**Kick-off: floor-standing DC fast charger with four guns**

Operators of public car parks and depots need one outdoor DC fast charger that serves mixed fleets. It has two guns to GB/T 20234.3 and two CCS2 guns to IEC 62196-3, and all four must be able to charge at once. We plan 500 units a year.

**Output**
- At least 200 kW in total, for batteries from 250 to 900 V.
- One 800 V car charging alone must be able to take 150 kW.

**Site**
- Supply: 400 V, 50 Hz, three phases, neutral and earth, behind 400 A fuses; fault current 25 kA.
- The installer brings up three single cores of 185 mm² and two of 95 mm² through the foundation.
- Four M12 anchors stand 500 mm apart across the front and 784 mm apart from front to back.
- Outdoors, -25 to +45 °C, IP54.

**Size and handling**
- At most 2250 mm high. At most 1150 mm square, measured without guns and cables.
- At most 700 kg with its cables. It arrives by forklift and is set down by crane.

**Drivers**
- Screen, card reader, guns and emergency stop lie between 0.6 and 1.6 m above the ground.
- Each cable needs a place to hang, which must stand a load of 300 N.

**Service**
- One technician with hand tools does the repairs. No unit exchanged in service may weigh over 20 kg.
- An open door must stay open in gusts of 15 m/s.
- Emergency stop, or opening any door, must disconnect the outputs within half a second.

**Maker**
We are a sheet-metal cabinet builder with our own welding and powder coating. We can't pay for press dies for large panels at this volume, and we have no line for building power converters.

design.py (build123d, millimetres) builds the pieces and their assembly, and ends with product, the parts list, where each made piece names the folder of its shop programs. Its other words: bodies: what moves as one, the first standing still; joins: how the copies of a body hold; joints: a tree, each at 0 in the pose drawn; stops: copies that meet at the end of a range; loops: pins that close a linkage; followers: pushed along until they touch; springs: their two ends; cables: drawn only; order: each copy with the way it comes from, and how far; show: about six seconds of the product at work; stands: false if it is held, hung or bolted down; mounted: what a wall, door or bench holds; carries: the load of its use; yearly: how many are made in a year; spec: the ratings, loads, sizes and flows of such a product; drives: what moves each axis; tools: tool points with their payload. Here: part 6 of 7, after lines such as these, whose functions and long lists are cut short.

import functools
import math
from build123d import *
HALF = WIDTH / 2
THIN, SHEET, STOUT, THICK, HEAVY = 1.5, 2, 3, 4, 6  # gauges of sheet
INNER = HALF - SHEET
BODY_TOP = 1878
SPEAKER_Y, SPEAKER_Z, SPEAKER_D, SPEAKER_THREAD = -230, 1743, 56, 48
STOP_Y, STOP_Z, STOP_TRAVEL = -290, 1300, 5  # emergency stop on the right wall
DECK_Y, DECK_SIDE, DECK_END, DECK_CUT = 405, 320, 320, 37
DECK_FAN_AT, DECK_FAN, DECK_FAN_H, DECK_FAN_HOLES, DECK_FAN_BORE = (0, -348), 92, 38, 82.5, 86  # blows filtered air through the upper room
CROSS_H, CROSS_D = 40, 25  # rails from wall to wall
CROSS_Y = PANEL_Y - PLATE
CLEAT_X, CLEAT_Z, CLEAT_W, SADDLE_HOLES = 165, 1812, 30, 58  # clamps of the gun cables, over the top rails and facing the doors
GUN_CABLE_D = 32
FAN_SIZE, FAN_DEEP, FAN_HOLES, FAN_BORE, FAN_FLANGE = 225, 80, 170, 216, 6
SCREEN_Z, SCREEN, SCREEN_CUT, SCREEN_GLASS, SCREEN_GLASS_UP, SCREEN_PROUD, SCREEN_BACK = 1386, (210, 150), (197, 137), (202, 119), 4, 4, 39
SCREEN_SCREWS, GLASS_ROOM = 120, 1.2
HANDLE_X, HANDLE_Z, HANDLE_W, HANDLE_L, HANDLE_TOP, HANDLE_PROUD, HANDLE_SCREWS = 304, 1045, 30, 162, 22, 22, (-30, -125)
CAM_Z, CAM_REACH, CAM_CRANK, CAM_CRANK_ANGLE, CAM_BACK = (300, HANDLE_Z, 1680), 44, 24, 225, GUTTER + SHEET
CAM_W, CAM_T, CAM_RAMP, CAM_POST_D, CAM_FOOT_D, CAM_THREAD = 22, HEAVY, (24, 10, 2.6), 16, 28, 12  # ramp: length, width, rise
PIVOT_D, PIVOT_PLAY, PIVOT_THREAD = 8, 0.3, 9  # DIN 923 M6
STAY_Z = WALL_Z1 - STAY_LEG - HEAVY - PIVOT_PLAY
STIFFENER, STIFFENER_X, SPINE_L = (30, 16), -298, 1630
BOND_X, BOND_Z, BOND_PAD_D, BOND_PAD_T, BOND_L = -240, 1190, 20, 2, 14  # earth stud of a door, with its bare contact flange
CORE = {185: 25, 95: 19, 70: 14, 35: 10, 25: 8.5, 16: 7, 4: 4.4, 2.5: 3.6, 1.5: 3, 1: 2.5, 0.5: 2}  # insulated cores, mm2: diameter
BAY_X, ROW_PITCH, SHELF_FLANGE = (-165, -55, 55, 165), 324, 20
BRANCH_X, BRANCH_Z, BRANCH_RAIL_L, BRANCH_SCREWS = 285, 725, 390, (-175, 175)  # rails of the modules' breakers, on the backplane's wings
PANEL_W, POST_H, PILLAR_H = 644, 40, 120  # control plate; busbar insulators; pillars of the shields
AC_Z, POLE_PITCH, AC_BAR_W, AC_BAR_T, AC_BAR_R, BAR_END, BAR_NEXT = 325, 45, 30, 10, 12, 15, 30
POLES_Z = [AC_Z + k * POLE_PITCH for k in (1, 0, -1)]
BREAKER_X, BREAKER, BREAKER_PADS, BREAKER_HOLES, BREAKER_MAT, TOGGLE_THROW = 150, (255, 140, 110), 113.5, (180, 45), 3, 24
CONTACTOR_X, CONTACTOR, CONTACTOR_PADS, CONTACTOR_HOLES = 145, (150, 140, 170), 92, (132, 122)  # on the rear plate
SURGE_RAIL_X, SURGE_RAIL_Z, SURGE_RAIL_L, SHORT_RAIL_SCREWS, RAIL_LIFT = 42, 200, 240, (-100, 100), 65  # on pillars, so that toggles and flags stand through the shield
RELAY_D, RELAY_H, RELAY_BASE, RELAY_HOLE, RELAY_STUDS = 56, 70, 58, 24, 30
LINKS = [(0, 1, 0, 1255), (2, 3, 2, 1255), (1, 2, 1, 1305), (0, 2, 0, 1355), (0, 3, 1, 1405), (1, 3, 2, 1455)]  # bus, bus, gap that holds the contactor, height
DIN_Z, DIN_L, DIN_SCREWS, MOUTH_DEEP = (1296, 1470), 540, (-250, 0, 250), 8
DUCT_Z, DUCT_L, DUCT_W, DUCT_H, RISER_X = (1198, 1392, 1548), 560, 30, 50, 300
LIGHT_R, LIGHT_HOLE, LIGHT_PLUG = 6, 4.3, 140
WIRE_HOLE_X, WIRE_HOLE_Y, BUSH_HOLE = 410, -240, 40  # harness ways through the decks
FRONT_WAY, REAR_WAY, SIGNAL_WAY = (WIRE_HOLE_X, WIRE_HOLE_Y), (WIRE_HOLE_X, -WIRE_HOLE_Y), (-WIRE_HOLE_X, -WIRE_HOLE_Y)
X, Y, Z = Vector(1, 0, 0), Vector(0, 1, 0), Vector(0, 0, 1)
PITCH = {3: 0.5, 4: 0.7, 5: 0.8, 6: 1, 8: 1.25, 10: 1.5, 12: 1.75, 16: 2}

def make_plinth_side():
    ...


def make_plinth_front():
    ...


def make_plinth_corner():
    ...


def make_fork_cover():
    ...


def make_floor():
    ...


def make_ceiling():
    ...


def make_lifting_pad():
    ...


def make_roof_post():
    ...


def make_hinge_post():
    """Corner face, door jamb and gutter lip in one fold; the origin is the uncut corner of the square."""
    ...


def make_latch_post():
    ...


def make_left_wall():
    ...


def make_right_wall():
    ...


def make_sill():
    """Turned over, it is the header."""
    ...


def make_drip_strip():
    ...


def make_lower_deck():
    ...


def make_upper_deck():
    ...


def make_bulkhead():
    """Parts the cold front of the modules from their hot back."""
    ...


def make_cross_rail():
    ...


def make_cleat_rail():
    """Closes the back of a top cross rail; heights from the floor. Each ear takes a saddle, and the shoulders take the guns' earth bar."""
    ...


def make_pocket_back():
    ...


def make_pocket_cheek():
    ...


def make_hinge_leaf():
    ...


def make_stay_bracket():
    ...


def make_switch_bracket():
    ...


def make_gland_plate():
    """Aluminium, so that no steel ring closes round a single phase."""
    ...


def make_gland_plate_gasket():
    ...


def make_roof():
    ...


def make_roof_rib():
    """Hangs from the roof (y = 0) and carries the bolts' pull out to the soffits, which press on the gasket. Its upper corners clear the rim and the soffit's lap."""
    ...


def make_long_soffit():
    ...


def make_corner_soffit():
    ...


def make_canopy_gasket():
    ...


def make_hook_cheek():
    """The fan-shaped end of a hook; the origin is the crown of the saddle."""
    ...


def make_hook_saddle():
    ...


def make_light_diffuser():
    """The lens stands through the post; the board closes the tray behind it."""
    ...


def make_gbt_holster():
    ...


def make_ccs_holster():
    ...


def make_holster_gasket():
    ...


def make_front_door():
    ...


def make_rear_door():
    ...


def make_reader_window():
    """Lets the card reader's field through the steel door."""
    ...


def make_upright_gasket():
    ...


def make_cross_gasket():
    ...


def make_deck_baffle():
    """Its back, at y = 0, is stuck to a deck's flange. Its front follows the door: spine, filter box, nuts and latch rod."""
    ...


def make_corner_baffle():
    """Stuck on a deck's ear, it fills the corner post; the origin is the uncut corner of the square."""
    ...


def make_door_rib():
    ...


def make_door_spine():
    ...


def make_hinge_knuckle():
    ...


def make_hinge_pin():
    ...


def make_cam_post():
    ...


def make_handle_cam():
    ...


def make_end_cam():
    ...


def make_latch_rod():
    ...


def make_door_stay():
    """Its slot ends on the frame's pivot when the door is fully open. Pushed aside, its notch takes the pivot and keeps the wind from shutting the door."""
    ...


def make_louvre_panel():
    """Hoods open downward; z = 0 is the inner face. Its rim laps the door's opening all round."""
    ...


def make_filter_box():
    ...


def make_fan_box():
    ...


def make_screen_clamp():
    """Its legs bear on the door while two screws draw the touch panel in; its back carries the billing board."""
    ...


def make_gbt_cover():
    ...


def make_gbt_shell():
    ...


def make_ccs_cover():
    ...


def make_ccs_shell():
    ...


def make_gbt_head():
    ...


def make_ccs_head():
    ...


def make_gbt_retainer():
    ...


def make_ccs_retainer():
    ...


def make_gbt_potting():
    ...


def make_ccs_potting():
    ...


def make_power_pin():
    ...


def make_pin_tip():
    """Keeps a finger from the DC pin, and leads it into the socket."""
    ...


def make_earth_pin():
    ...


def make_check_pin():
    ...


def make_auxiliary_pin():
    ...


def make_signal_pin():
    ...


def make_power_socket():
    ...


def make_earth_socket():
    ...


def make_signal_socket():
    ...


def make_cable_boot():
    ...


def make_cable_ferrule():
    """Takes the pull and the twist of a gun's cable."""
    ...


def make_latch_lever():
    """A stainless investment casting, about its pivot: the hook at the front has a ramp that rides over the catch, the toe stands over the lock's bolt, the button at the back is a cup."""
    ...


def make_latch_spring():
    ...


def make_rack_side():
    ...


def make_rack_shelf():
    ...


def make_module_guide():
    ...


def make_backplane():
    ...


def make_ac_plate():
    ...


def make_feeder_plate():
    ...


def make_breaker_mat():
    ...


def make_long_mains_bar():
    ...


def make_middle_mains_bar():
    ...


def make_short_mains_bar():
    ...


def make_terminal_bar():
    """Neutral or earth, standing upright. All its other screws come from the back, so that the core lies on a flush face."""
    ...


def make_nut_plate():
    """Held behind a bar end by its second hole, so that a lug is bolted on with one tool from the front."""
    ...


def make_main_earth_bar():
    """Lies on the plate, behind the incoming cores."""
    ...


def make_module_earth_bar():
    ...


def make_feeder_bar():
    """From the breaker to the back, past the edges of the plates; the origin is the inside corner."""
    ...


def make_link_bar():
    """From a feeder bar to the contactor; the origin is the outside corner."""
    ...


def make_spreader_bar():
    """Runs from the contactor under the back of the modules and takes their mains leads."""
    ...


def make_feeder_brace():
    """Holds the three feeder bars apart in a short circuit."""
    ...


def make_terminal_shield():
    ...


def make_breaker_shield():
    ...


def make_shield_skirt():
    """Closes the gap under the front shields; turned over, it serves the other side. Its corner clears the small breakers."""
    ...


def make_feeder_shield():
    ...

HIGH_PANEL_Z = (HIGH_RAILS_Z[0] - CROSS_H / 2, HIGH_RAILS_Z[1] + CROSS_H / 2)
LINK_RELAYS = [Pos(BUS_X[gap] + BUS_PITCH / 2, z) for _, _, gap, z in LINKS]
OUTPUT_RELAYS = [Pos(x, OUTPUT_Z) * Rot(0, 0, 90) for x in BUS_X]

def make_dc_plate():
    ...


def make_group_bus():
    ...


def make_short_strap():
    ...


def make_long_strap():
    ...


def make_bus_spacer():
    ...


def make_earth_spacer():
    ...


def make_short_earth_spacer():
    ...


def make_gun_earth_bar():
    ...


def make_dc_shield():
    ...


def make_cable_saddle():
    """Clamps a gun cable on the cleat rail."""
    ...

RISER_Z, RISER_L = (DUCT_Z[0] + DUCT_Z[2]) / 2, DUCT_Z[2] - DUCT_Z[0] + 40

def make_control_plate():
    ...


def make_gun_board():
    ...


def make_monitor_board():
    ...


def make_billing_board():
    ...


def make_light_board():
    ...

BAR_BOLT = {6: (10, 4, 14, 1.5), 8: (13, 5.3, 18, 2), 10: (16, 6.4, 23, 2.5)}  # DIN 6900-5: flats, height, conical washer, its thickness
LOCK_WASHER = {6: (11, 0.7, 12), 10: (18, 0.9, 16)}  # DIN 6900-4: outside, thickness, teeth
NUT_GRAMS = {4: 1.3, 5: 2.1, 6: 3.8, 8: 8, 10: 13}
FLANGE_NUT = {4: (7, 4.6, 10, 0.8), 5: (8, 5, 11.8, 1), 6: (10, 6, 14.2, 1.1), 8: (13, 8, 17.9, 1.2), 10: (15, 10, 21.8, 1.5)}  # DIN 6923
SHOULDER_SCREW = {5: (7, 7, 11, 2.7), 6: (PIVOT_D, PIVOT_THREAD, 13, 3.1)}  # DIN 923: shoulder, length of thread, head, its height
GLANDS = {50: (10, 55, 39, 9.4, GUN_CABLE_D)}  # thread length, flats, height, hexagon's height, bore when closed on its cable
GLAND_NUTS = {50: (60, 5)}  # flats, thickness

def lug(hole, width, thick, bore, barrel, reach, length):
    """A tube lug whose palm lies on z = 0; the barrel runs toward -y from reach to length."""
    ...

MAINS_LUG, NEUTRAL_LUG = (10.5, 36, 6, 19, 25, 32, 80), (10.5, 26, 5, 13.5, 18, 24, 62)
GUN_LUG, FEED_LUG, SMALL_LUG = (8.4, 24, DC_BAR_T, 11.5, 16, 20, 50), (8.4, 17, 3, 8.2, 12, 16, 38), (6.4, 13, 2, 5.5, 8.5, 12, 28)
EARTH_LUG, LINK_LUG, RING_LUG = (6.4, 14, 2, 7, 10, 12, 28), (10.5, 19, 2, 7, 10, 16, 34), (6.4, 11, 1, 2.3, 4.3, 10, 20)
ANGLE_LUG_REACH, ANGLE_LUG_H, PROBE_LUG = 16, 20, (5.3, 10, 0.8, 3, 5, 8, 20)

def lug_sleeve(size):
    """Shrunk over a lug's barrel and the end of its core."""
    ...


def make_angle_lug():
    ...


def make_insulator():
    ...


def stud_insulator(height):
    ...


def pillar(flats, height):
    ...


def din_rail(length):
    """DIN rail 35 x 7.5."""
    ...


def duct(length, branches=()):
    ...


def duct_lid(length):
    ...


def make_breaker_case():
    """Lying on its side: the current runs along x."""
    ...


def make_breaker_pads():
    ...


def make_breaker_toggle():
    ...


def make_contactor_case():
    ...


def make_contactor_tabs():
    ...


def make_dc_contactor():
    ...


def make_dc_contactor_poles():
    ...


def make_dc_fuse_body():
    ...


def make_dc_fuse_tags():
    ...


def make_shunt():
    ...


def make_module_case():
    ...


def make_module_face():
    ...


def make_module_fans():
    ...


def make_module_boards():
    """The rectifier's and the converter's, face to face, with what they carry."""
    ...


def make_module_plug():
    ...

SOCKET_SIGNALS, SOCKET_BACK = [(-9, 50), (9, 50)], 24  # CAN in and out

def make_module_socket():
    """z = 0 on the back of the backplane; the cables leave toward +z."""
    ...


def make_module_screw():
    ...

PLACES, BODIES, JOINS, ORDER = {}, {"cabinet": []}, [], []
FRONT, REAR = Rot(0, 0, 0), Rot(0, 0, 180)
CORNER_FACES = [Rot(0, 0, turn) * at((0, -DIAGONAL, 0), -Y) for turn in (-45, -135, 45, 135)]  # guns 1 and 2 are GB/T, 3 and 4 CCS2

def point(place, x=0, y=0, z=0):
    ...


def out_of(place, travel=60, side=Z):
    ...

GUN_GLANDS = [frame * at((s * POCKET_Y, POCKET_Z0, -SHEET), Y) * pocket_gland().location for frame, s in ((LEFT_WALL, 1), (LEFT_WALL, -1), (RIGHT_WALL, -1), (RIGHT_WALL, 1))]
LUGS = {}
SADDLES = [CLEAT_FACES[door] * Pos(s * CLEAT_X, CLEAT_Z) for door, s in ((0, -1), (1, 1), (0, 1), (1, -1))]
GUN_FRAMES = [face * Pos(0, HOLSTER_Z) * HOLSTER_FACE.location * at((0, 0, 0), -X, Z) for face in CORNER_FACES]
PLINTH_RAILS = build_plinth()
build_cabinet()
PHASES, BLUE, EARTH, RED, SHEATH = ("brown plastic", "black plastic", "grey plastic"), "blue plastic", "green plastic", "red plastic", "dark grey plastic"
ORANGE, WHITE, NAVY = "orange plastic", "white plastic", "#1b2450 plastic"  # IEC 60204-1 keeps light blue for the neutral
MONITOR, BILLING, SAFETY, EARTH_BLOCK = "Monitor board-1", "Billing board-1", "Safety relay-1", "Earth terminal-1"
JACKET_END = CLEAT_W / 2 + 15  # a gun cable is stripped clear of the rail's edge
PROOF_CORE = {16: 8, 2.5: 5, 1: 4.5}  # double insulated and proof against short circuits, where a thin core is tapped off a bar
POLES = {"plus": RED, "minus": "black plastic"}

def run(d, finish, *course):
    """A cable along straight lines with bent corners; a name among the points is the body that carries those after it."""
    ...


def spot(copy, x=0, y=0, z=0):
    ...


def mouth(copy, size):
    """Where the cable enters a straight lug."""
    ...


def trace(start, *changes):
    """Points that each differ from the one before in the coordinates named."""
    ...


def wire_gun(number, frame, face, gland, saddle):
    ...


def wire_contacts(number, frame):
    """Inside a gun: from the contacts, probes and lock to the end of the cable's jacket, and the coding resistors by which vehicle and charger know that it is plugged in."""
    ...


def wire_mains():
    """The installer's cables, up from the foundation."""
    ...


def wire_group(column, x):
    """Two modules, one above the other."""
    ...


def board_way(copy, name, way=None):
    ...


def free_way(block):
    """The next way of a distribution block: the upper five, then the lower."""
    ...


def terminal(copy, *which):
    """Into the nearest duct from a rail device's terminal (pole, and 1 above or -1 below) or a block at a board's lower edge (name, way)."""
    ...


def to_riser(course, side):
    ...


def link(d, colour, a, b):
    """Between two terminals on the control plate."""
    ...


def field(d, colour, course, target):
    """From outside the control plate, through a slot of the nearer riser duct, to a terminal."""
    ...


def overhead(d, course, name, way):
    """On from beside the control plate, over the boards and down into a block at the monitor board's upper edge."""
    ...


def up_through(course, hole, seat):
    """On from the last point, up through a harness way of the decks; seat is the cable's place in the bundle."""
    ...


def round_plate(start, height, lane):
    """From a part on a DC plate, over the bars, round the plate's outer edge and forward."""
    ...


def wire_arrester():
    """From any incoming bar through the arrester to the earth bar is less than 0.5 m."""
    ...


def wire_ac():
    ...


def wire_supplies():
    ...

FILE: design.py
def wire_outlet(n):
    """The meter, insulation monitor, light and signal cores of one gun."""
    board, meter, monitor, bus = f"Gun board-{n}", f"DC meter-{n}", f"Insulation monitor-{n}", 5 - n
    link(3, SHEATH, (board, "bus"), ({1: "Gun board-2", 4: "Gun board-3"}.get(n, MONITOR), "bus"))
    link(3, SHEATH, (board, "meters"), (meter, 0, -1))
    link(3, SHEATH, (meter, 1, -1), (monitor, 0, -1))
    link(CORE[1], EARTH, (f"Insulation monitor-{n + 1}", 1, -1) if n < 4 else free_way(EARTH_BLOCK), (monitor, 1, -1))
    for k, colour in enumerate((WHITE, POLES["minus"])):
        field(PROOF_CORE[1], colour, round_plate(spot(f"Shunt-{bus}", 0, (2 * k - 1) * (23 + 3 * n), 18), 114, 10 + n + k / 2), (meter, 2 + k, 1))
    field(PROOF_CORE[1], RED, round_plate(spot(f"DC fuse tags-{bus}", 0, 32, 23.5), 112 + n, 10 + n), (meter, 0, 1))
    link(PROOF_CORE[1], RED, (meter, 0, 1), (monitor, 0, 1))
    link(PROOF_CORE[1], POLES["minus"], (meter, 3, 1), (monitor, 1, 1))
    pad, saddle = spot(f"Light board-{n}", 0, LIGHT_PLUG), Vector(point(SADDLES[n - 1], z=GUN_CABLE_D / 2))
    past_shield = [{"x": math.copysign(INNER - 25, pad.X), "y": DECK_SIDE + 15}] if pad.Y > 0 else []
    field(4, SHEATH, [pad, *trace(pad + out_of(CORNER_FACES[n - 1], -30), *past_shield, {"y": WIRE_HOLE_Y})], (board, "light"))
    cores = [(5, SHEATH, ("gun",)), (CORE[4], RED, ("auxiliary", 2)), (CORE[4], NAVY, ("auxiliary", 1))]  # pilot or CAN, lock and probes; the vehicle's 12 V
    over_rail = [{"y": CROSS_Y - CROSS_D + 5, "z": CLEAT_Z + 15}] if saddle.Y > 0 else []
    for k, (d, colour, way) in enumerate(cores if n <= 2 else cores[:1]):
        start, end = saddle + Vector(math.copysign(JACKET_END, -saddle.X), (0, -5, 5)[k], -11), board_way(board, *way)
        run(d, colour, *trace(start, {"x": start.X * (0.86 - 0.04 * k)}, *over_rail, {"y": end.Y}, {"x": end.X, "z": HIGH_PANEL_Z[1]}), end)


def wire_contactors():
    """The coils of a link's two poles are looped together. The mirror contacts of each pair lie in series: closed only while both poles are open."""
    count = len(LINK_RELAYS + OUTPUT_RELAYS)
    for lane in range(count):
        height, is_link = 96 + 4 * (lane % 4), lane < len(LINKS)
        for core, (d, colour) in enumerate(((CORE[1], ORANGE), (CORE[1], WHITE), (3, SHEATH))):
            corner = (-RELAY_HOLE, RELAY_HOLE) if core == 2 else (RELAY_HOLE + 2 * core - 1, 2 * core - 1 - RELAY_HOLE)
            starts = [spot(f"DC contactor-{lane + 1 + pole * count}", *corner, 6) for pole in (0, 1)]
            courses = [round_plate(start, height, lane + core / 3) for start in starts]
            if is_link or core == 2:
                run(d, colour, *courses[0][:2], *courses[1][1::-1])
            if core == 2:
                overhead(d, courses[lane % 2], *(("links open", 2 * lane + 1.5) if is_link else ("outputs open", 2 * (count - lane) - 0.5)))
            elif is_link:
                field(d, colour, courses[lane % 2], (MONITOR, "links", 2 * lane + core + 1))
            else:
                for pole, course in enumerate(courses):
                    field(d, colour, course, (f"Gun board-{count - lane}", "coils", 2 * pole + core + 1))


def wire_controls():
    course = to_riser(terminal(SAFETY, 10, 1), 1)
    overhead(4, course + trace(course[-1], {"z": RISER_Z + RISER_L / 2 + 9}, {"x": RISER_X + 35})[1:], "safety", 3)  # stop and door signals, and the reset
    overhead(3, trace(spot("Deck fan frame-1", DECK_FAN / 2, 0, 10), {"x": RISER_X + 42}, {"y": WIRE_HOLE_Y}), "deck fan", 1.5)
    chain = [1, 3, 5, 7, 8, 6, 4, 2]
    ports = {n: sorted((spot(f"Module socket-{n}", *p, SOCKET_BACK - 10) for p in SOCKET_SIGNALS), key=lambda p: p.X * (1 if n % 2 else -1)) for n in chain}
    for a, b in zip(chain, chain[1:]):
        start, end, out = ports[a][1], ports[b][0], Y * 30
        wide = [start + out + X * 40, end + out + X * 40] if b - a == 1 else []  # round the power leads to the upper row
        run(4, SHEATH, start, start + out, *wide, end + out, end)
    field(4, SHEATH, up_through([ports[2][1], ports[2][1] + Y * 24], SIGNAL_WAY, 0), (MONITOR, "modules"))
    probe = mouth("Exhaust probe-1", PROBE_LUG)
    field(3, SHEATH, up_through([probe, probe - Z * 20], SIGNAL_WAY, 2), (MONITOR, "sensors", 1.5))
    for core, colour in enumerate((RED, WHITE)):
        for k in (0, 1):
            start = spot("Stop contacts-1", 10 * k - 5, 38 * core - 19, -35)
            field(CORE[0.5], colour, trace(start, {"z": STOP_Z + 100 * core - 50}, {"x": RISER_X + 60}), (SAFETY, 2 * k + core, -1))
        for n, y in ((1, WIRE_HOLE_Y), (2, -WIRE_HOLE_Y + 100)):
            start = spot(f"Door switch-{n}", 0, -47, 13.5 + 3 * core)
            field(CORE[0.5], colour, trace(start, {"y": y}, {"x": (RISER_X + 80) * (3 - 2 * n)}, {"y": WIRE_HOLE_Y}), (SAFETY, 2 * n + 2 + core, -1))
        end = board_way(MONITOR, "speaker", core + 1)
        run(CORE[0.5], colour, *trace(spot("Loudspeaker-1", 0, 3 * core, -24), {"x": end.X - 30}, {"x": end.X, "y": end.Y}), end)
    field(3, SHEATH, trace(spot("Antenna-1", 0, 0, -14), {"z": BODY_TOP + 40}, {"y": WIRE_HOLE_Y - 30}, {"z": STAY_Z + 20}, {"x": RISER_X + 45}), ("Router-1", 1, 1))


def past_hinge(turn, z, lane):
    """A hanging loop from the door to the frame."""
    on_door, on_frame = (STIFFENER_X + 8 * lane, -HALF + 45), (-WIRE_HOLE_X + 40 + 8 * lane, -DECK_SIDE + 10)
    a, b, c, d = ((turn * Pos(*p, height)).position for p, height in ((on_door, z), (on_door, z - 170), (on_frame, z - 170), (on_frame, z)))
    return [a, b, "cabinet", c, d]


def wire_doors():
    for body, turn in (("front door", FRONT), ("rear door", REAR)):
        wall, door = (mouth(copy, SMALL_LUG) for copy in LUGS[body])
        clear = (turn * Pos(STIFFENER_X + 30, -HALF + 45, door.Z + 260)).position
        run(CORE[16], EARTH, body, door, door + Z * 30, clear, "cabinet", Vector(wall.X, wall.Y, clear.Z), wall)
    bar, roof = (mouth(copy, SMALL_LUG) for copy in LUGS["canopy"])
    run(CORE[16], EARTH, *trace(bar, {"z": BODY_TOP + 25}, {"x": roof.X, "y": CROSS_Y - CROSS_D}, {"z": roof.Z}), roof)  # slack, so that the canopy lifts
    pads = [board_way(BILLING, name) for name in ("panel", "reader", "network", "supply")]
    end = spot("Touch panel-1", 45, -SCREEN_CUT[1] / 2 + 0.5, -22)
    run(4, SHEATH, "front door", *trace(pads[0], {"z": end.Z - 22}, {"y": end.Y}), end)
    end = spot("Card reader-1", -15, 36, 10)
    run(4, SHEATH, "front door", pads[1], pads[1] - Z * 32, end + Z * 15, end)
    for lane, target in enumerate(((MONITOR, "billing"), ("Router-1", 2, -1))):
        z = SCREEN_Z + 60 + 8 * lane
        course = trace(pads[3 - lane], {"z": SCREEN_Z - 90 - 8 * lane}, {"x": -SCREEN[0] / 2 - 40 - 8 * lane}, {"z": z})
        field(3.5, SHEATH, ["front door", *course, *past_hinge(FRONT, z, lane), Vector(-WIRE_HOLE_X + 40 + 8 * lane, WIRE_HOLE_Y, z)], target)
    rim = FAN_BORE / 2 + 3
    for k, colour in enumerate((PHASES[2], BLUE, EARTH)):
        for a, b, toward in ((4, 3, -Y), (4, 2, -X), (2, 1, -Y)):  # looped on from fan to fan
            run(CORE[1], colour, "rear door", *(spot(f"Fan frame-{n}", *(toward * s * rim + Z * (12 + 4 * k))) for n, s in ((a, 1), (b, -1))))
        start = spot("Fan frame-4", 4 * k - 4, rim, 14)
        z = start.Z + 30 - 4 * k
        course = up_through(["rear door", *trace(start, {"z": z}, {"x": -STIFFENER_X - 8 * k}), *past_hinge(REAR, z, k)], REAR_WAY, 4 + k)
        field(CORE[1], colour, course, (f"Rail terminal-{k + 1}", 0, -1) if k < 2 else free_way(EARTH_BLOCK))


def wire_cabinet():
    wire_mains()
    wire_arrester()
    wire_ac()
    wire_supplies()
    for column, x in enumerate(BAY_X):
        wire_group(column, x)
    for number, (frame, face, gland, saddle) in enumerate(zip(GUN_FRAMES, CORNER_FACES, GUN_GLANDS, SADDLES), 1):
        wire_gun(number, frame, face, gland, saddle)
        wire_contacts(number, frame)
        wire_outlet(number)
    wire_contactors()
    wire_controls()
    wire_doors()


wire_cabinet()


# ======================================================================== Pieces

S235, DX51, COPPER, CONTACT, NYLON, STEEL = "mild steel S235", "galvanised steel DX51D", "copper ETP", "copper CuCr1Zr", "PA6-GF30 V0", "steel, class 8.8"
SPONGE = "foam"  # closed-cell EPDM sponge
GREY, PALE, DARK, ZINC = "#56565b paint", "#85858b paint", "#303033 paint", "zinc steel"
BLACK, GUN, LIGHT, DUCT, TINNED = "#1a1a1d plastic", "#2e2e32 plastic", "light grey plastic", "#8fa0c8 plastic", "tinned copper"
MODULE = "charging power module 30 kW, 400 V three-phase in, 200 to 1000 V 100 A out, with fans, 300 x 85 x 440"
MAIN_BREAKER = "moulded-case breaker with tapped M10 front terminals and shunt trip, 3-pole, 630 A frame, 50 kA"
AC_CONTACTOR = "contactor 3-pole 500 A AC-1, coil 230 V AC, with two NC mirror contacts"
DC_CONTACTOR = "sealed DC contactor 1000 V 300 A, coil 24 V 4 W, with an NC mirror contact"
DC_FUSE = "bolted-tag fuse 400 A 1000 V DC"  # against short circuits; the modules limit the current, the gun's probes turn it down, and the meter's relay trips on overload
FAN = "axial fan with outer-rotor motor, 225 x 225 x 80, 230 V 85 W, 1000 m3/h, ball bearings"
FILTER = "washable filter mat G3, 25 thick, backed with stainless mesh"
OUTLET_FILTER = "washable filter mat G3, 12 thick, on stainless wire mesh of 0.8 aperture"
SMALL_FAN = "axial fan with brushless motor, 92 x 92 x 38, 24 V 12 W, 185 m3/h, 300 Pa, ball bearings"
# Each unit that passes the skin comes with its own panel seal, which is not drawn
TOUCH = "outdoor touch panel 7 inch, cut-out 197 x 137, 24 V 6 W"
HANDLE = "cabinet lever handle with key lock, quarter turn with detents, 8 square spindle"
DOOR_SWITCH = "limit switch 31 wide, plunger, 1 NC 1 NO, 240 V 3 A"
STOP = "emergency stop button 22 mm, 40 mm head, twist release, 2 NC"
SPEAKER = "panel loudspeaker 56, 8 ohm 2 W, IP65, with ring nut"
ANTENNA = "puck antenna 4G and Wi-Fi, 48 x 15, with nut"
GLAND_50 = "black metal gland M50 x 1.5 for a 32 mm cable, with locknut, IP68"
LOCK = "sealed latching solenoid actuator 12 V, 5 stroke, square-nosed bolt with a manual release pin, with feedback contact, IP67"
MICROSWITCH = "sealed sub-miniature microswitch 30 V 0.1 A, 0.5 pre-travel, IP67"


def made(material, finish):
    return {"material": material, "finish": finish}


def bought(name, material, finish, grams, *threads):
    return {"bought": name, "material": material, "finish": finish, "grams": grams, **({"threads": list(threads)} if threads else {})}


def male(d, z0, z1, x=0, y=0):
    return {"male": True, "d": d, "pitch": PITCH.get(d, 1.5), "from": [x, y, z0], "to": [x, y, z1]}


def female(d, z0, z1, x=0, y=0):
    return {**male(d, z0, z1, x, y), "male": False}


def bolt_entry(d, length):
    return bought(f"hex flange bolt M{d} x {length}, class 8.8, zinc plated, DIN 6921", STEEL, ZINC, round(0.0055 * d * d * (length + 4 * d), 1), male(d, 0, -length))


def bar_bolt_entry(d, length):
    name = f"hex bolt M{d} x {length} with captive conical spring washer, class 8.8, zinc plated, DIN 6900-5"
    return bought(name, STEEL, ZINC, round(0.0055 * d * d * (length + 4 * d), 1), male(d, 0, BAR_BOLT[d][3] - length))


def stud_insulator_entry(height):
    name = f"hexagon busbar insulator, 25 across flats, {height} high, M8 stud and insert, 1000 V"
    return bought(name, "BMC with brass inserts", "red plastic", height + 8, male(8, 0, -10), female(8, height, height - 15))


def earth_bolt_entry(d, length):
    name = f"hex bolt M{d} x {length} with captive serrated lock washer, class 8.8, zinc plated, DIN 6900-4"
    return bought(name, STEEL, ZINC, round(0.0055 * d * d * (length + 4 * d), 1), male(d, 0, LOCK_WASHER[d][1] - length))


def nut_entry(d):
    return bought(f"serrated flange nut M{d}, class 8, zinc plated, DIN 6923", "steel, class 8", ZINC, NUT_GRAMS[d], female(d, 0, FLANGE_NUT[d][1]))


PIECES = {
    "Plinth front": made(S235, GREY),
    "Plinth side": made(S235, GREY),
    "Plinth corner": made(S235, PALE),
    "Fork cover": made(DX51, GREY),
    "Floor": made(DX51, GREY),
    "Ceiling": made(DX51, GREY),
    "Lifting pad": made(S235, GREY),
    "Roof post": made(S235, GREY),
    "Hinge post": made(DX51, PALE),
    "Latch post": made(DX51, PALE),
    "Left wall": made(DX51, GREY),
    "Right wall": made(DX51, GREY),
    "Sill": made(DX51, GREY),
    "Drip strip": made(DX51, GREY),
    "Lower deck": made(DX51, GREY),
    "Upper deck": made(DX51, GREY),
    "Bulkhead": made(S235, GREY),
    "Cross rail": made(S235, GREY),
    "Cleat rail": made(S235, GREY),
    "Pocket back": made(DX51, DARK),
    "Pocket cheek": made(DX51, DARK),
    "Hinge leaf": made(S235, GREY),
    "Stay bracket": made(S235, GREY),
    "Switch bracket": made(S235, GREY),
    "Gland plate": made("aluminium 5052-H32", "aluminium"),
    "Roof": made(DX51, GREY),
    "Roof rib": made(DX51, GREY),
    "Long soffit": made(DX51, DARK),
    "Corner soffit": made(DX51, DARK),
    "Canopy gasket": made(SPONGE, "black rubber"),
    "Hook cheek": made(S235, PALE),
    "Hook saddle": made(S235, PALE),
    "Light diffuser": made("PC V0", "#22d62c plastic"),
    "GBT holster": made("PC V0", BLACK),
    "CCS holster": made("PC V0", BLACK),
    "Front door": made(DX51, GREY),
    "Rear door": made(DX51, GREY),
    "Reader window": made("PC V0", BLACK),
    "Upright gasket": made(SPONGE, "black rubber"),
    "Cross gasket": made(SPONGE, "black rubber"),
    "Holster gasket": made(SPONGE, "black rubber"),
    "Gland plate gasket": made(SPONGE, "black rubber"),
    "Door rib": made(DX51, GREY),
    "Door spine": made(DX51, GREY),
    "Hinge knuckle": made(S235, GREY),
    "Hinge pin": made("stainless steel 303", "stainless steel"),
    "Cam post": made(S235, GREY),
    "Handle cam": made(S235, ZINC),
    "End cam": made(S235, ZINC),
    "Latch rod": made(DX51, ZINC),
    "Door stay": made(S235, ZINC),
    "Louvre panel": made(DX51, DARK),
    "Filter box": made(DX51, ZINC),
    "Fan box": made(DX51, ZINC),
    "Screen clamp": made(DX51, ZINC),
    "GBT shell": made("PC V0", GUN),
    "GBT cover": made("PC V0", GUN),
    "CCS shell": made("PC V0", GUN),
    "CCS cover": made("PC V0", GUN),
    "GBT head": made("PA6-GF30 V0", BLACK),
    "CCS head": made("PA6-GF30 V0", BLACK),
    "GBT retainer": made("PA6-GF30 V0", BLACK),
    "CCS retainer": made("PA6-GF30 V0", BLACK),
    "Power pin": made(CONTACT, "silver"),
    "Earth pin": made(CONTACT, "silver"),
    "Signal pin": made("brass C360", "silver"),
    "Power socket": made(CONTACT, "silver"),
    "Earth socket": made(CONTACT, "silver"),
    "Signal socket": made("brass C360", "silver"),
    "Cable boot": made("rubber EPDM", "black rubber"),
    "Latch lever": made("stainless steel 304", "blackened steel"),
    "Latch spring": made("stainless steel 304", "stainless steel"),
    "Rack side": made(DX51, ZINC),
    "Rack shelf": made(DX51, ZINC),
    "Module guide": made(DX51, ZINC),
    "Backplane": made(S235, ZINC),
    "AC plate": made(DX51, ZINC),
    "Feeder plate": made(DX51, ZINC),
    "Breaker mat": made("GPO-3 laminate", "#a8322a plastic"),
    "Long mains bar": made(COPPER, TINNED),
    "Middle mains bar": made(COPPER, TINNED),
    "Short mains bar": made(COPPER, TINNED),
    "Link bar": made(COPPER, TINNED),
    "Terminal bar": made(COPPER, TINNED),
    "Feeder bar": made(COPPER, TINNED),
    "Spreader bar": made(COPPER, TINNED),
    "Breaker shield": made("PC V0", "clear"),
    "Terminal shield": made("PC V0", "clear"),
    "Feeder shield": made("PC V0", "clear"),
    "DC plate": made(DX51, ZINC),
    "Group bus": made(COPPER, TINNED),
    "Short strap": made(COPPER, TINNED),
    "Long strap": made(COPPER, TINNED),
    "Bus spacer": made(COPPER, TINNED),
    "Earth spacer": made(COPPER, TINNED),
    "Gun earth bar": made(COPPER, TINNED),
    "DC shield": made("PC V0", "clear"),
    "Cable saddle": made(DX51, ZINC),
    "Control plate": made(DX51, ZINC),
    "Gun board": made("FR4", "green"),
    "Monitor board": made("FR4", "green"),
    "Billing board": made("FR4", "green"),
    "Light board": made("FR4", "green"),
    "Check pin": made("brass C360", "silver"),
    "Auxiliary pin": made("brass C360", "silver"),
    "Pin tip": made("PA6-GF30 V0", BLACK),
    "Cable ferrule": made("aluminium 5052-H32", "aluminium"),
    "Feeder brace": made("GPO-3 laminate", "#a8322a plastic"),
    "GBT potting": made("cast polyurethane", BLACK),
    "CCS potting": made("cast polyurethane", BLACK),
    "Module earth bar": made(COPPER, TINNED),
    "Shield skirt": made("PC V0", "clear"),
    "Deck baffle": made(SPONGE, "black rubber"),
    "Corner baffle": made(SPONGE, "black rubber"),
    "Main earth bar": made(COPPER, TINNED),
    "Short earth spacer": made(COPPER, TINNED),
    "Nut plate": made(S235, ZINC),
    "Module case": bought(MODULE, "galvanised steel", ZINC, 2700),
    "Module face": bought(MODULE, "galvanised steel", "black paint", 450),
    "Module fans": bought(MODULE, "PBT-GF30 V0", BLACK, 600),
    "Module boards": bought(MODULE, "FR4", "green", 9600),
    "Module plug": bought(MODULE, "PBT-GF30 V0", BLACK, 150),
    "Module socket": bought("floating blind-mate drawer socket, 6 power and 8 signal ways, 1000 V 125 A", "PBT-GF30 V0", BLACK, 220),
    "Module screw": bought("slotted knurled panel screw M5 x 8", STEEL, ZINC, 5, male(5, 0, -8)),
    "Breaker case": bought(MAIN_BREAKER, "BMC", "dark grey plastic", 5600),
    "Breaker pads": bought(MAIN_BREAKER, "silver-plated copper", "silver", 220, *[female(10, POST_H - BREAKER_MAT, POST_H - BREAKER_MAT - 12, s * BREAKER_PADS, z - AC_Z) for s in (-1, 1) for z in POLES_Z]),
    "Breaker toggle": bought(MAIN_BREAKER, "PA6-GF30 V0", BLACK, 30),
    "AC contactor": bought(AC_CONTACTOR, "BMC", LIGHT, 4600),
    "AC contactor tabs": bought(AC_CONTACTOR, "silver-plated copper", "silver", 320, *[female(10, POST_H, POST_H - 12, s * CONTACTOR_PADS, z - AC_Z) for s in (-1, 1) for z in POLES_Z]),
    "DC contactor": bought(DC_CONTACTOR, "PBT-GF30 V0", BLACK, 420),
    "DC contactor poles": bought(DC_CONTACTOR, "silver-plated copper", "silver", 45, *[female(8, RELAY_H, RELAY_H - 14, s * RELAY_STUDS / 2) for s in (-1, 1)]),
    "DC fuse": bought(DC_FUSE, "steatite", "white plastic", 400),
    "DC fuse tags": bought(DC_FUSE, "silver-plated copper", "silver", 170),
    "Shunt": bought("current shunt 300 A 75 mV, class 0.2", "manganin copper alloy", "brass", 170),
    "Insulator": bought("hexagon busbar insulator, 30 across flats, 40 high, M8, 1000 V", "BMC with brass inserts", "red plastic", 62, female(8, 0, 15), female(8, POST_H, POST_H - 15)),
    "Stud insulator": stud_insulator_entry(POST_H),
    "Tall insulator": stud_insulator_entry(RELAY_H),
    "Shield pillar": bought("insulating hexagon spacer M5 x 120, with a brass stud and a brass bush", "PA6-GF30 V0", "white plastic", 24, male(5, 0, -8), female(5, PILLAR_H, PILLAR_H - 12)),
    "Rail pillar": bought(f"hexagon spacer M5 x {RAIL_LIFT}, male and female, zinc plated", "mild steel", ZINC, 43, male(5, 0, -8), female(5, RAIL_LIFT, RAIL_LIFT - 12)),
    "Lug 185": bought("tube cable lug 185 mm2, M10", "tinned copper", "silver", 125),
    "Lug 95": bought("tube cable lug 95 mm2, M10", "tinned copper", "silver", 55),
    "Lug 70": bought("tube cable lug 70 mm2, M8", "tinned copper", "silver", 40),
    "Lug 35": bought("tube cable lug 35 mm2, M8", "tinned copper", "silver", 18),
    "Lug 25": bought("tube cable lug (crimp ring terminal) 25 mm2, M6", "tinned copper", "silver", 11),
    "Link lug": bought("tube cable lug (crimp ring terminal) 25 mm2, M10", "tinned copper", "silver", 13),
    "Lug 16": bought("tube cable lug (crimp ring terminal) 16 mm2, M6", "tinned copper", "silver", 8),
    "Angle lug": bought("tube cable lug 16 mm2, M6, angled 90 degrees", "tinned copper", "silver", 9),
    "Ring lug": bought("crimp ring terminal 2.5 mm2, M6", "tinned copper", "silver", 2),
    "Sleeve 70": bought("EPDM cold-shrink sleeve for 10 to 21 mm, 1000 V", "rubber EPDM", "black rubber", 3),
    "Long rail": bought(f"DIN rail 35 x 7.5, slotted, {DIN_L} long", "galvanised steel", ZINC, 170),
    "Short rail": bought(f"DIN rail 35 x 7.5, slotted, {SURGE_RAIL_L} long", "galvanised steel", ZINC, 75),
    "Branch rail": bought(f"DIN rail 35 x 7.5, slotted, {BRANCH_RAIL_L} long", "galvanised steel", ZINC, 122),
    "Duct": bought(f"slotted wiring duct 30 x 50, {DUCT_L} long", "PVC", DUCT, 150),
    "Duct lid": bought(f"wiring duct lid 30, {DUCT_L} long", "PVC", DUCT, 40),
    "Riser duct": bought(f"slotted wiring duct 30 x 50, {RISER_L} long", "PVC", DUCT, 100),
    "Riser duct lid": bought(f"wiring duct lid 30, {RISER_L} long", "PVC", DUCT, 26),
    "End stop": bought("screw end clamp for 35 mm rail", NYLON, "dark grey plastic", 12),
    "Rail terminal": bought("rail terminal 4 mm2 32 A", NYLON, LIGHT, 8.7),
    "Earth terminal": bought("rail earth terminal block, 10 ways 2.5 mm2", NYLON, "#9cc428 plastic", 45),
    "Distribution terminal": bought("rail distribution terminal block, 10 ways 2.5 mm2, 24 A", NYLON, "orange plastic", 35),
    "Auxiliary breaker": bought("residual current circuit breaker 2-pole C10 30 mA 230 V, 10 kA", NYLON, LIGHT, 190),
    "Surge breaker": bought("back-up breaker for a surge protector, 3-pole C63, 400 V, 25 kA, with a signal contact", NYLON, LIGHT, 330),
    "Control breaker": bought("miniature circuit breaker 3-pole C20, 400 V, 25 kA", NYLON, LIGHT, 330),
    "Module breaker": bought("miniature circuit breaker 3-pole C80, 27 a pole, 400 V, 25 kA", NYLON, LIGHT, 600),
    "Surge arrester": bought("surge protector type 2 4-pole 40 kA, with a signal contact", NYLON, "orange plastic", 284),
    "Heater": bought("rail PTC enclosure heater 230 V 100 W with thermostat and thermal fuse", "aluminium", "aluminium", 300),
    "Safety relay": bought("safety relay 24 V, four input loops, feedback loop, monitored reset, two contacts 250 V 6 A, two signal contacts", NYLON, "yellow plastic", 420),
    "Interface relay": bought("interface relay in its socket, coil 24 V, contact 250 V 12 A", NYLON, "green plastic", 58),
    "Supply 24 V": bought("rail power supply 24 V 10 A 240 W", "aluminium", "aluminium", 1000),
    "Supply 12 V": bought("rail power supply 12 V 10 A 120 W, adjustable", "aluminium", "aluminium", 432),
    "DC meter": bought("rail DC energy meter 1000 V, 75 mV shunt input read to 120 %, RS485, with overcurrent relay 30 V 2 A, lockable limit and manual reset", NYLON, LIGHT, 250),
    "Insulation monitor": bought("rail insulation monitor 1000 V DC with discharge resistor, 24 V", NYLON, "dark grey plastic", 160),
    "Router": bought("rail 4G and Wi-Fi router 24 V 5 W, with an alarm input", "aluminium", "black paint", 300),
    "Fan frame": bought(FAN, "aluminium A380", "black paint", 1500),
    "Fan rotor": bought(FAN, "mild steel", "black paint", 600),
    "Fan guard": bought("wire finger guard for 225 fan", "mild steel", "chrome", 110),
    "Filter mat": bought(FILTER, "foam", "white", 250),
    "Insect mesh": bought(FILTER, "stainless steel 304", "stainless steel", 380),
    "Outlet mesh": bought(OUTLET_FILTER, "stainless steel 304", "stainless steel", 290),
    "Outlet mat": bought(OUTLET_FILTER, "foam", "white", 120),
    "Deck fan frame": bought(SMALL_FAN, "PBT-GF30 V0", BLACK, 170),
    "Deck fan rotor": bought(SMALL_FAN, "PBT-GF30 V0", BLACK, 60),
    "Touch panel": bought(TOUCH, "aluminium", "aluminium", 750, *[female(4, -SCREEN_BACK, 10 - SCREEN_BACK, s * SCREEN_SCREWS / 2) for s in (-1, 1)]),
    "Touch glass": bought(TOUCH, "glass", "#3d5f88 plastic", 90),
    "Card reader": bought("RFID card reader 13.56 MHz, 12 V 1 W", "ABS V0", BLACK, 90),
    "Handle housing": bought(HANDLE, "zinc", DARK, 190, *[female(5, 0, 7, 0, y) for y in HANDLE_SCREWS]),
    "Handle lever": bought(HANDLE, "zinc", GREY, 230, female(6, -CAM_BACK - CAM_T + 0.2, 9 - CAM_BACK)),
    "Door switch": bought(DOOR_SWITCH, "PA6-GF30", "red plastic", 90),
    "Door switch plunger": bought(DOOR_SWITCH, "stainless steel", "steel", 8),
    "Stop body": bought(STOP, "PA6", "yellow plastic", 14, male(22, -0.5, -13)),
    "Stop head": bought(STOP, "PA6", "red plastic", 14),
    "Stop nut": bought(STOP, "PA6", "grey plastic", 4, female(22, -SHEET, -SHEET - 6)),
    "Stop contacts": bought(STOP, "PA6", "grey plastic", 28),

    "Loudspeaker": bought(SPEAKER, "ASA", "#0c0c0e plastic", 60, male(SPEAKER_THREAD, 0, -14)),
    "Loudspeaker nut": bought(SPEAKER, "PA6", BLACK, 5, female(SPEAKER_THREAD, -SHEET, -SHEET - 6)),
    "Antenna": bought(ANTENNA, "ASA", BLACK, 70, male(12, 0, -14)),
    "Antenna nut": bought(ANTENNA, "brass", "nickel-plated", 6, female(12, -SHEET, -SHEET - 5)),
    "Gland M50": bought(GLAND_50, "brass", "black paint", 345, male(50, 0, -GLANDS[50][0])),
    "Gland nut M50": bought(GLAND_50, "brass", "black paint", 38, female(50, 0, GLAND_NUTS[50][1])),
    "Split gland": bought("split cable gland frame with clamping rubber inserts for three 25 mm and two 19 mm cores, IP65", NYLON, BLACK, 360),
    "Drain valve": bought("push-in rubber duckbill drain for a 14 hole in 3 sheet", "rubber", "black rubber", 2),
    "Grommet": bought("push-in rubber grommet with tapered lip, 32 bore, for a 40 hole in 2 sheet", "rubber", "black rubber", 8),
    "GBT resistor": bought("resistor 1 kohm 1 % 0.5 W, potted in a 3 x 15 sleeve, two leads", "PBT-GF30", BLACK, 0.3),
    "CCS resistor": bought("resistor 1.5 kohm 1 % 0.5 W, potted in a 3 x 15 sleeve, two leads", "PBT-GF30", BLACK, 0.3),
    "Heat probe": bought("Pt1000 probe 3 x 15", "alumina", "white plastic", 1),
    "Exhaust probe": bought("NTC temperature sensor 10k in an M5 ring lug", "tinned copper", "silver", 3),
    "Flood sensor": bought("electrode water sensor, two-wire, 24 V", "PA6-GF30", "blue plastic", 25),
    "Lock case": bought(LOCK, "mild steel", ZINC, 38),
    "Lock bolt": bought(LOCK, "mild steel", "steel", 4),
    "Microswitch": bought(MICROSWITCH, "PBT-GF30 V0", BLACK, 3),
    "Microswitch button": bought(MICROSWITCH, "acetal (POM)", "red plastic", 0.1),
    "Lead grommet": bought("rubber sealing grommet for six leads, for an 8 hole in a 2 wall", "rubber", "black rubber", 0.4),
    "Power band": bought("silver-plated louvred contact band for an 8 pin, 300 A, 20 N to slide", "beryllium copper", "silver", 0.8),
    "Earth band": bought("silver-plated louvred contact band for a 6 pin, 12 N to slide", "beryllium copper", "silver", 0.4),
    "Signal band": bought("silver-plated louvred contact band for a 3 pin, 3 N to slide", "beryllium copper", "silver", 0.1),
    "Roof bolt": {"bought": "ISO4017 M16x25", "material": "stainless steel 304"},
    "Sealing washer": bought("stainless sealing washer 16.5 x 32 x 2 with EPDM face", "stainless steel 304", "stainless steel", 7),
    "Weld nut M12": bought("hexagon weld nut M12, DIN 929", S235, "steel", 14, female(12, 0, 10)),
    "Pivot screw": bought("slotted shoulder screw DIN 923 M6 x 3, with locking patch", STEEL, ZINC, 6, male(6, 0, -PIVOT_THREAD)),
    "Long pivot screw": bought("slotted shoulder screw DIN 923 M6 x 6, with locking patch", STEEL, ZINC, 7, male(6, 0, -PIVOT_THREAD)),
    "Socket screw": bought("slotted shoulder screw DIN 923 M5 x 6, with locking patch", STEEL, ZINC, 5, male(5, 0, -SHOULDER_SCREW[5][1])),
    "Knurled nut": bought("knurled thumb nut M5, high type, zinc plated, DIN 466", "steel, class 5", ZINC, 13, female(5, 0, 11.5)),
    "Clinch nut M6": {"bought": "CLINCH M6"},
    "Board standoff": {"bought": "STANDOFF M3x12"},
    "Catch pin": bought("knurled pin for plastics, 4 x 24", "stainless steel 303", "stainless steel", 2.3),  # drawn without its knurl
    "Dowel pin": {"bought": "ISO2338 4x24", "material": "stainless steel 304"},
    "Cover screw": {"bought": "ISO7380 M4x8", "material": "stainless steel 304", "finish": GREY},
    "Gun screw": {"bought": "TAPPING 3.5x13", "material": "stainless steel 304"},
    "Screw M3x6": {"bought": "ISO7045 M3x6"},
    "Screw M4x10": {"bought": "ISO7045 M4x10"},
    "Screw M4x45": {"bought": "ISO4762 M4x45"},
    "Screw M5x8": {"bought": "ISO7045 M5x8"},
    "Screw M5x12": {"bought": "ISO7045 M5x12"},
    "Screw M5x16": {"bought": "ISO7045 M5x16"},
    "Screw M4x35": {"bought": "ISO4762 M4x35"},
    "Screw M5x90": {"bought": "ISO4762 M5x90"},
    "Screw M5x120": {"bought": "ISO4762 M5x120"},
    "Bolt M5x12": bolt_entry(5, 12),
    "Bolt M6x12": bolt_entry(6, 12),
    "Bolt M6x16": bolt_entry(6, 16),
    "Bolt M8x16": bolt_entry(8, 16),
    "Bolt M12x25": bolt_entry(12, 25),
    "Bar bolt M6x12": bar_bolt_entry(6, 12),
    "Bar bolt M6x16": bar_bolt_entry(6, 16),
    "Bar bolt M8x20": bar_bolt_entry(8, 20),
    "Bar bolt M8x25": bar_bolt_entry(8, 25),
    "Bar bolt M8x50": bar_bolt_entry(8, 50),
    "Bar bolt M8x55": bar_bolt_entry(8, 55),
    "Bar bolt M8x65": bar_bolt_entry(8, 65),
    "Bar bolt M10x25": bar_bolt_entry(10, 25),
    "Bar bolt M10x35": bar_bolt_entry(10, 35),
    "Earth bolt M6x16": earth_bolt_entry(6, 16),
    "Earth bolt M10x30": earth_bolt_entry(10, 30),
    "Nut M4": nut_entry(4),
    "Nut M5": nut_entry(5),
    "Nut M6": nut_entry(6),
    "Nut M8": nut_entry(8),
    "Washer M8": {"bought": "ISO7089 M8"},
    "Nut M10": nut_entry(10),
    "Holster stud": {"bought": "STUD M5x15", "finish": PALE},
    "Light stud": {"bought": "STUD M4x18", "finish": PALE},
    "Louvre stud": {"bought": "STUD M5x15", "finish": GREY},
    "Reader stud": {"bought": "STUD M4x15", "finish": GREY},
    "Entry stud": {"bought": "STUD M5x15"},
    "Earth stud": bought("earthing weld stud M6 x 14 with contact flange, steel 4.8, nickel plated", S235, "nickel-plated", 8, male(6, BOND_PAD_T, BOND_PAD_T + BOND_L)),
    "Hook stud": bought("weld stud M6 x 16, ISO 13918 PT, steel 4.8, copper plated", S235, "copper plated steel", 3, male(6, 2, 16)),
}
for name, entry in PIECES.items():
    if "bought" not in entry:
        entry["folder"] = name.lower().replace(" ", "_")


def copies(name, piece):
    return [place * piece for place in PLACES[name]]


if __name__ == "__main__":
    assembly = Compound(children=[
        *copies("Plinth front", make_plinth_front()),  # Plinth front
        *copies("Plinth side", make_plinth_side()),  # Plinth side
        *copies("Plinth corner", make_plinth_corner()),  # Plinth corner
        *copies("Fork cover", make_fork_cover()),  # Fork cover
        *copies("Floor", make_floor()),  # Floor
        *copies("Ceiling", make_ceiling()),  # Ceiling
        *copies("Lifting pad", make_lifting_pad()),  # Lifting pad
        *copies("Roof post", make_roof_post()),  # Roof post
        *copies("Hinge post", make_hinge_post()),  # Hinge post
        *copies("Latch post", make_latch_post()),  # Latch post
        *copies("Left wall", make_left_wall()),  # Left wall
        *copies("Right wall", make_right_wall()),  # Right wall
        *copies("Sill", make_sill()),  # Sill
        *copies("Drip strip", make_drip_strip()),  # Drip strip
        *copies("Lower deck", make_lower_deck()),  # Lower deck
        *copies("Upper deck", make_upper_deck()),  # Upper deck
        *copies("Bulkhead", make_bulkhead()),  # Bulkhead
        *copies("Cross rail", make_cross_rail()),  # Cross rail
        *copies("Cleat rail", make_cleat_rail()),  # Cleat rail
        *copies("Pocket back", make_pocket_back()),  # Pocket back
        *copies("Pocket cheek", make_pocket_cheek()),  # Pocket cheek
        *copies("Hinge leaf", make_hinge_leaf()),  # Hinge leaf
        *copies("Stay bracket", make_stay_bracket()),  # Stay bracket
        *copies("Switch bracket", make_switch_bracket()),  # Switch bracket
        *copies("Gland plate", make_gland_plate()),  # Gland plate
        *copies("Roof", make_roof()),  # Roof
        *copies("Roof rib", make_roof_rib()),  # Roof rib
        *copies("Long soffit", make_long_soffit()),  # Long soffit
        *copies("Corner soffit", make_corner_soffit()),  # Corner soffit
        *copies("Canopy gasket", make_canopy_gasket()),  # Canopy gasket
        *copies("Hook cheek", make_hook_cheek()),  # Hook cheek
        *copies("Hook saddle", make_hook_saddle()),  # Hook saddle
        *copies("Light diffuser", make_light_diffuser()),  # Light diffuser
        *copies("GBT holster", make_gbt_holster()),  # GBT holster
        *copies("CCS holster", make_ccs_holster()),  # CCS holster
        *copies("Front door", make_front_door()),  # Front door
        *copies("Rear door", make_rear_door()),  # Rear door
        *copies("Reader window", make_reader_window()),  # Reader window
        *copies("Upright gasket", make_upright_gasket()),  # Upright gasket
        *copies("Cross gasket", make_cross_gasket()),  # Cross gasket
        *copies("Holster gasket", make_holster_gasket()),  # Holster gasket
        *copies("Gland plate gasket", make_gland_plate_gasket()),  # Gland plate gasket
        *copies("Door rib", make_door_rib()),  # Door rib
        *copies("Door spine", make_door_spine()),  # Door spine
        *copies("Hinge knuckle", make_hinge_knuckle()),  # Hinge knuckle
        *copies("Hinge pin", make_hinge_pin()),  # Hinge pin
        *copies("Cam post", make_cam_post()),  # Cam post
        *copies("Handle cam", make_handle_cam()),  # Handle cam
        *copies("End cam", make_end_cam()),  # End cam
        *copies("Latch rod", make_latch_rod()),  # Latch rod
        *copies("Door stay", make_door_stay()),  # Door stay
        *copies("Louvre panel", make_louvre_panel()),  # Louvre panel
        *copies("Filter box", make_filter_box()),  # Filter box
        *copies("Fan box", make_fan_box()),  # Fan box
        *copies("Screen clamp", make_screen_clamp()),  # Screen clamp
        *copies("GBT shell", make_gbt_shell()),  # GBT shell
        *copies("GBT cover", make_gbt_cover()),  # GBT cover
        *copies("CCS shell", make_ccs_shell()),  # CCS shell
        *copies("CCS cover", make_ccs_cover()),  # CCS cover
        *copies("GBT head", make_gbt_head()),  # GBT head
        *copies("CCS head", make_ccs_head()),  # CCS head
        *copies("GBT retainer", make_gbt_retainer()),  # GBT retainer
        *copies("CCS retainer", make_ccs_retainer()),  # CCS retainer
        *copies("Power pin", make_power_pin()),  # Power pin
        *copies("Earth pin", make_earth_pin()),  # Earth pin
        *copies("Signal pin", make_signal_pin()),  # Signal pin
        *copies("Power socket", make_power_socket()),  # Power socket
        *copies("Earth socket", make_earth_socket()),  # Earth socket
        *copies("Signal socket", make_signal_socket()),  # Signal socket
        *copies("Cable boot", make_cable_boot()),  # Cable boot
        *copies("Latch lever", make_latch_lever()),  # Latch lever
        *copies("Latch spring", make_latch_spring()),  # Latch spring
        *copies("Rack side", make_rack_side()),  # Rack side
        *copies("Rack shelf", make_rack_shelf()),  # Rack shelf
        *copies("Module guide", make_module_guide()),  # Module guide
        *copies("Backplane", make_backplane()),  # Backplane
        *copies("AC plate", make_ac_plate()),  # AC plate
        *copies("Feeder plate", make_feeder_plate()),  # Feeder plate
        *copies("Breaker mat", make_breaker_mat()),  # Breaker mat
        *copies("Long mains bar", make_long_mains_bar()),  # Long mains bar
        *copies("Middle mains bar", make_middle_mains_bar()),  # Middle mains bar
        *copies("Short mains bar", make_short_mains_bar()),  # Short mains bar
        *copies("Link bar", make_link_bar()),  # Link bar
        *copies("Terminal bar", make_terminal_bar()),  # Terminal bar
        *copies("Feeder bar", make_feeder_bar()),  # Feeder bar
        *copies("Spreader bar", make_spreader_bar()),  # Spreader bar
        *copies("Breaker shield", make_breaker_shield()),  # Breaker shield
        *copies("Terminal shield", make_terminal_shield()),  # Terminal shield
        *copies("Feeder shield", make_feeder_shield()),  # Feeder shield
        *copies("DC plate", make_dc_plate()),  # DC plate
        *copies("Group bus", make_group_bus()),  # Group bus
        *copies("Short strap", make_short_strap()),  # Short strap
        *copies("Long strap", make_long_strap()),  # Long strap
        *copies("Bus spacer", make_bus_spacer()),  # Bus spacer
        *copies("Earth spacer", make_earth_spacer()),  # Earth spacer
        *copies("Gun earth bar", make_gun_earth_bar()),  # Gun earth bar
        *copies("DC shield", make_dc_shield()),  # DC shield
        *copies("Cable saddle", make_cable_saddle()),  # Cable saddle
        *copies("Control plate", make_control_plate()),  # Control plate
        *copies("Gun board", make_gun_board()),  # Gun board
        *copies("Monitor board", make_monitor_board()),  # Monitor board
        *copies("Billing board", make_billing_board()),  # Billing board
        *copies("Light board", make_light_board()),  # Light board
        *copies("Check pin", make_check_pin()),  # Check pin
        *copies("Auxiliary pin", make_auxiliary_pin()),  # Auxiliary pin
        *copies("Pin tip", make_pin_tip()),  # Pin tip
        *copies("Cable ferrule", make_cable_ferrule()),  # Cable ferrule
        *copies("Feeder brace", make_feeder_brace()),  # Feeder brace
        *copies("GBT potting", make_gbt_potting()),  # GBT potting
        *copies("CCS potting", make_ccs_potting()),  # CCS potting
        *copies("Module earth bar", make_module_earth_bar()),  # Module earth bar
        *copies("Shield skirt", make_shield_skirt()),  # Shield skirt
        *copies("Deck baffle", make_deck_baffle()),  # Deck baffle
        *copies("Corner baffle", make_corner_baffle()),  # Corner baffle
        *copies("Main earth bar", make_main_earth_bar()),  # Main earth bar
        *copies("Short earth spacer", make_short_earth_spacer()),  # Short earth spacer
        *copies("Nut plate", make_nut_plate()),  # Nut plate
        *copies("Module case", make_module_case()),  # Module case
        *copies("Module face", make_module_face()),  # Module face
        *copies("Module fans", make_module_fans()),  # Module fans
        *copies("Module boards", make_module_boards()),  # Module boards
        *copies("Module plug", make_module_plug()),  # Module plug
        *copies("Module socket", make_module_socket()),  # Module socket
        *copies("Module screw", make_module_screw()),  # Module screw
        *copies("Breaker case", make_breaker_case()),  # Breaker case
        *copies("Breaker pads", make_breaker_pads()),  # Breaker pads
        *copies("Breaker toggle", make_breaker_toggle()),  # Breaker toggle
        *copies("AC contactor", make_contactor_case()),  # AC contactor
        *copies("AC contactor tabs", make_contactor_tabs()),  # AC contactor tabs
        *copies("DC contactor", make_dc_contactor()),  # DC contactor
        *copies("DC contactor poles", make_dc_contactor_poles()),  # DC contactor poles
        *copies("DC fuse", make_dc_fuse_body()),  # DC fuse
        *copies("DC fuse tags", make_dc_fuse_tags()),  # DC fuse tags
        *copies("Shunt", make_shunt()),  # Shunt
        *copies("Insulator", make_insulator()),  # Insulator
        *copies("Stud insulator", stud_insulator(POST_H)),  # Stud insulator
        *copies("Tall insulator", stud_insulator(RELAY_H)),  # Tall insulator
        *copies("Shield pillar", pillar(12, PILLAR_H)),  # Shield pillar
        *copies("Rail pillar", pillar(10, RAIL_LIFT)),  # Rail pillar
        *copies("Lug 185", lug(*MAINS_LUG)),  # Lug 185
        *copies("Lug 95", lug(*NEUTRAL_LUG)),  # Lug 95
        *copies("Lug 70", lug(*GUN_LUG)),  # Lug 70
        *copies("Lug 35", lug(*FEED_LUG)),  # Lug 35
        *copies("Lug 25", lug(*EARTH_LUG)),  # Lug 25
        *copies("Link lug", lug(*LINK_LUG)),  # Link lug
        *copies("Lug 16", lug(*SMALL_LUG)),  # Lug 16
        *copies("Angle lug", make_angle_lug()),  # Angle lug
        *copies("Ring lug", lug(*RING_LUG)),  # Ring lug
        *copies("Sleeve 70", lug_sleeve(GUN_LUG)),  # Sleeve 70
        *copies("Long rail", din_rail(DIN_L)),  # Long rail
        *copies("Short rail", din_rail(SURGE_RAIL_L)),  # Short rail
        *copies("Branch rail", din_rail(BRANCH_RAIL_L)),  # Branch rail
        *copies("Duct", duct(DUCT_L)),  # Duct
        *copies("Duct lid", duct_lid(DUCT_L)),  # Duct lid
        *copies("Riser duct", duct(RISER_L, [z - RISER_Z for z in DUCT_Z])),  # Riser duct
        *copies("Riser duct lid", duct_lid(RISER_L)),  # Riser duct lid
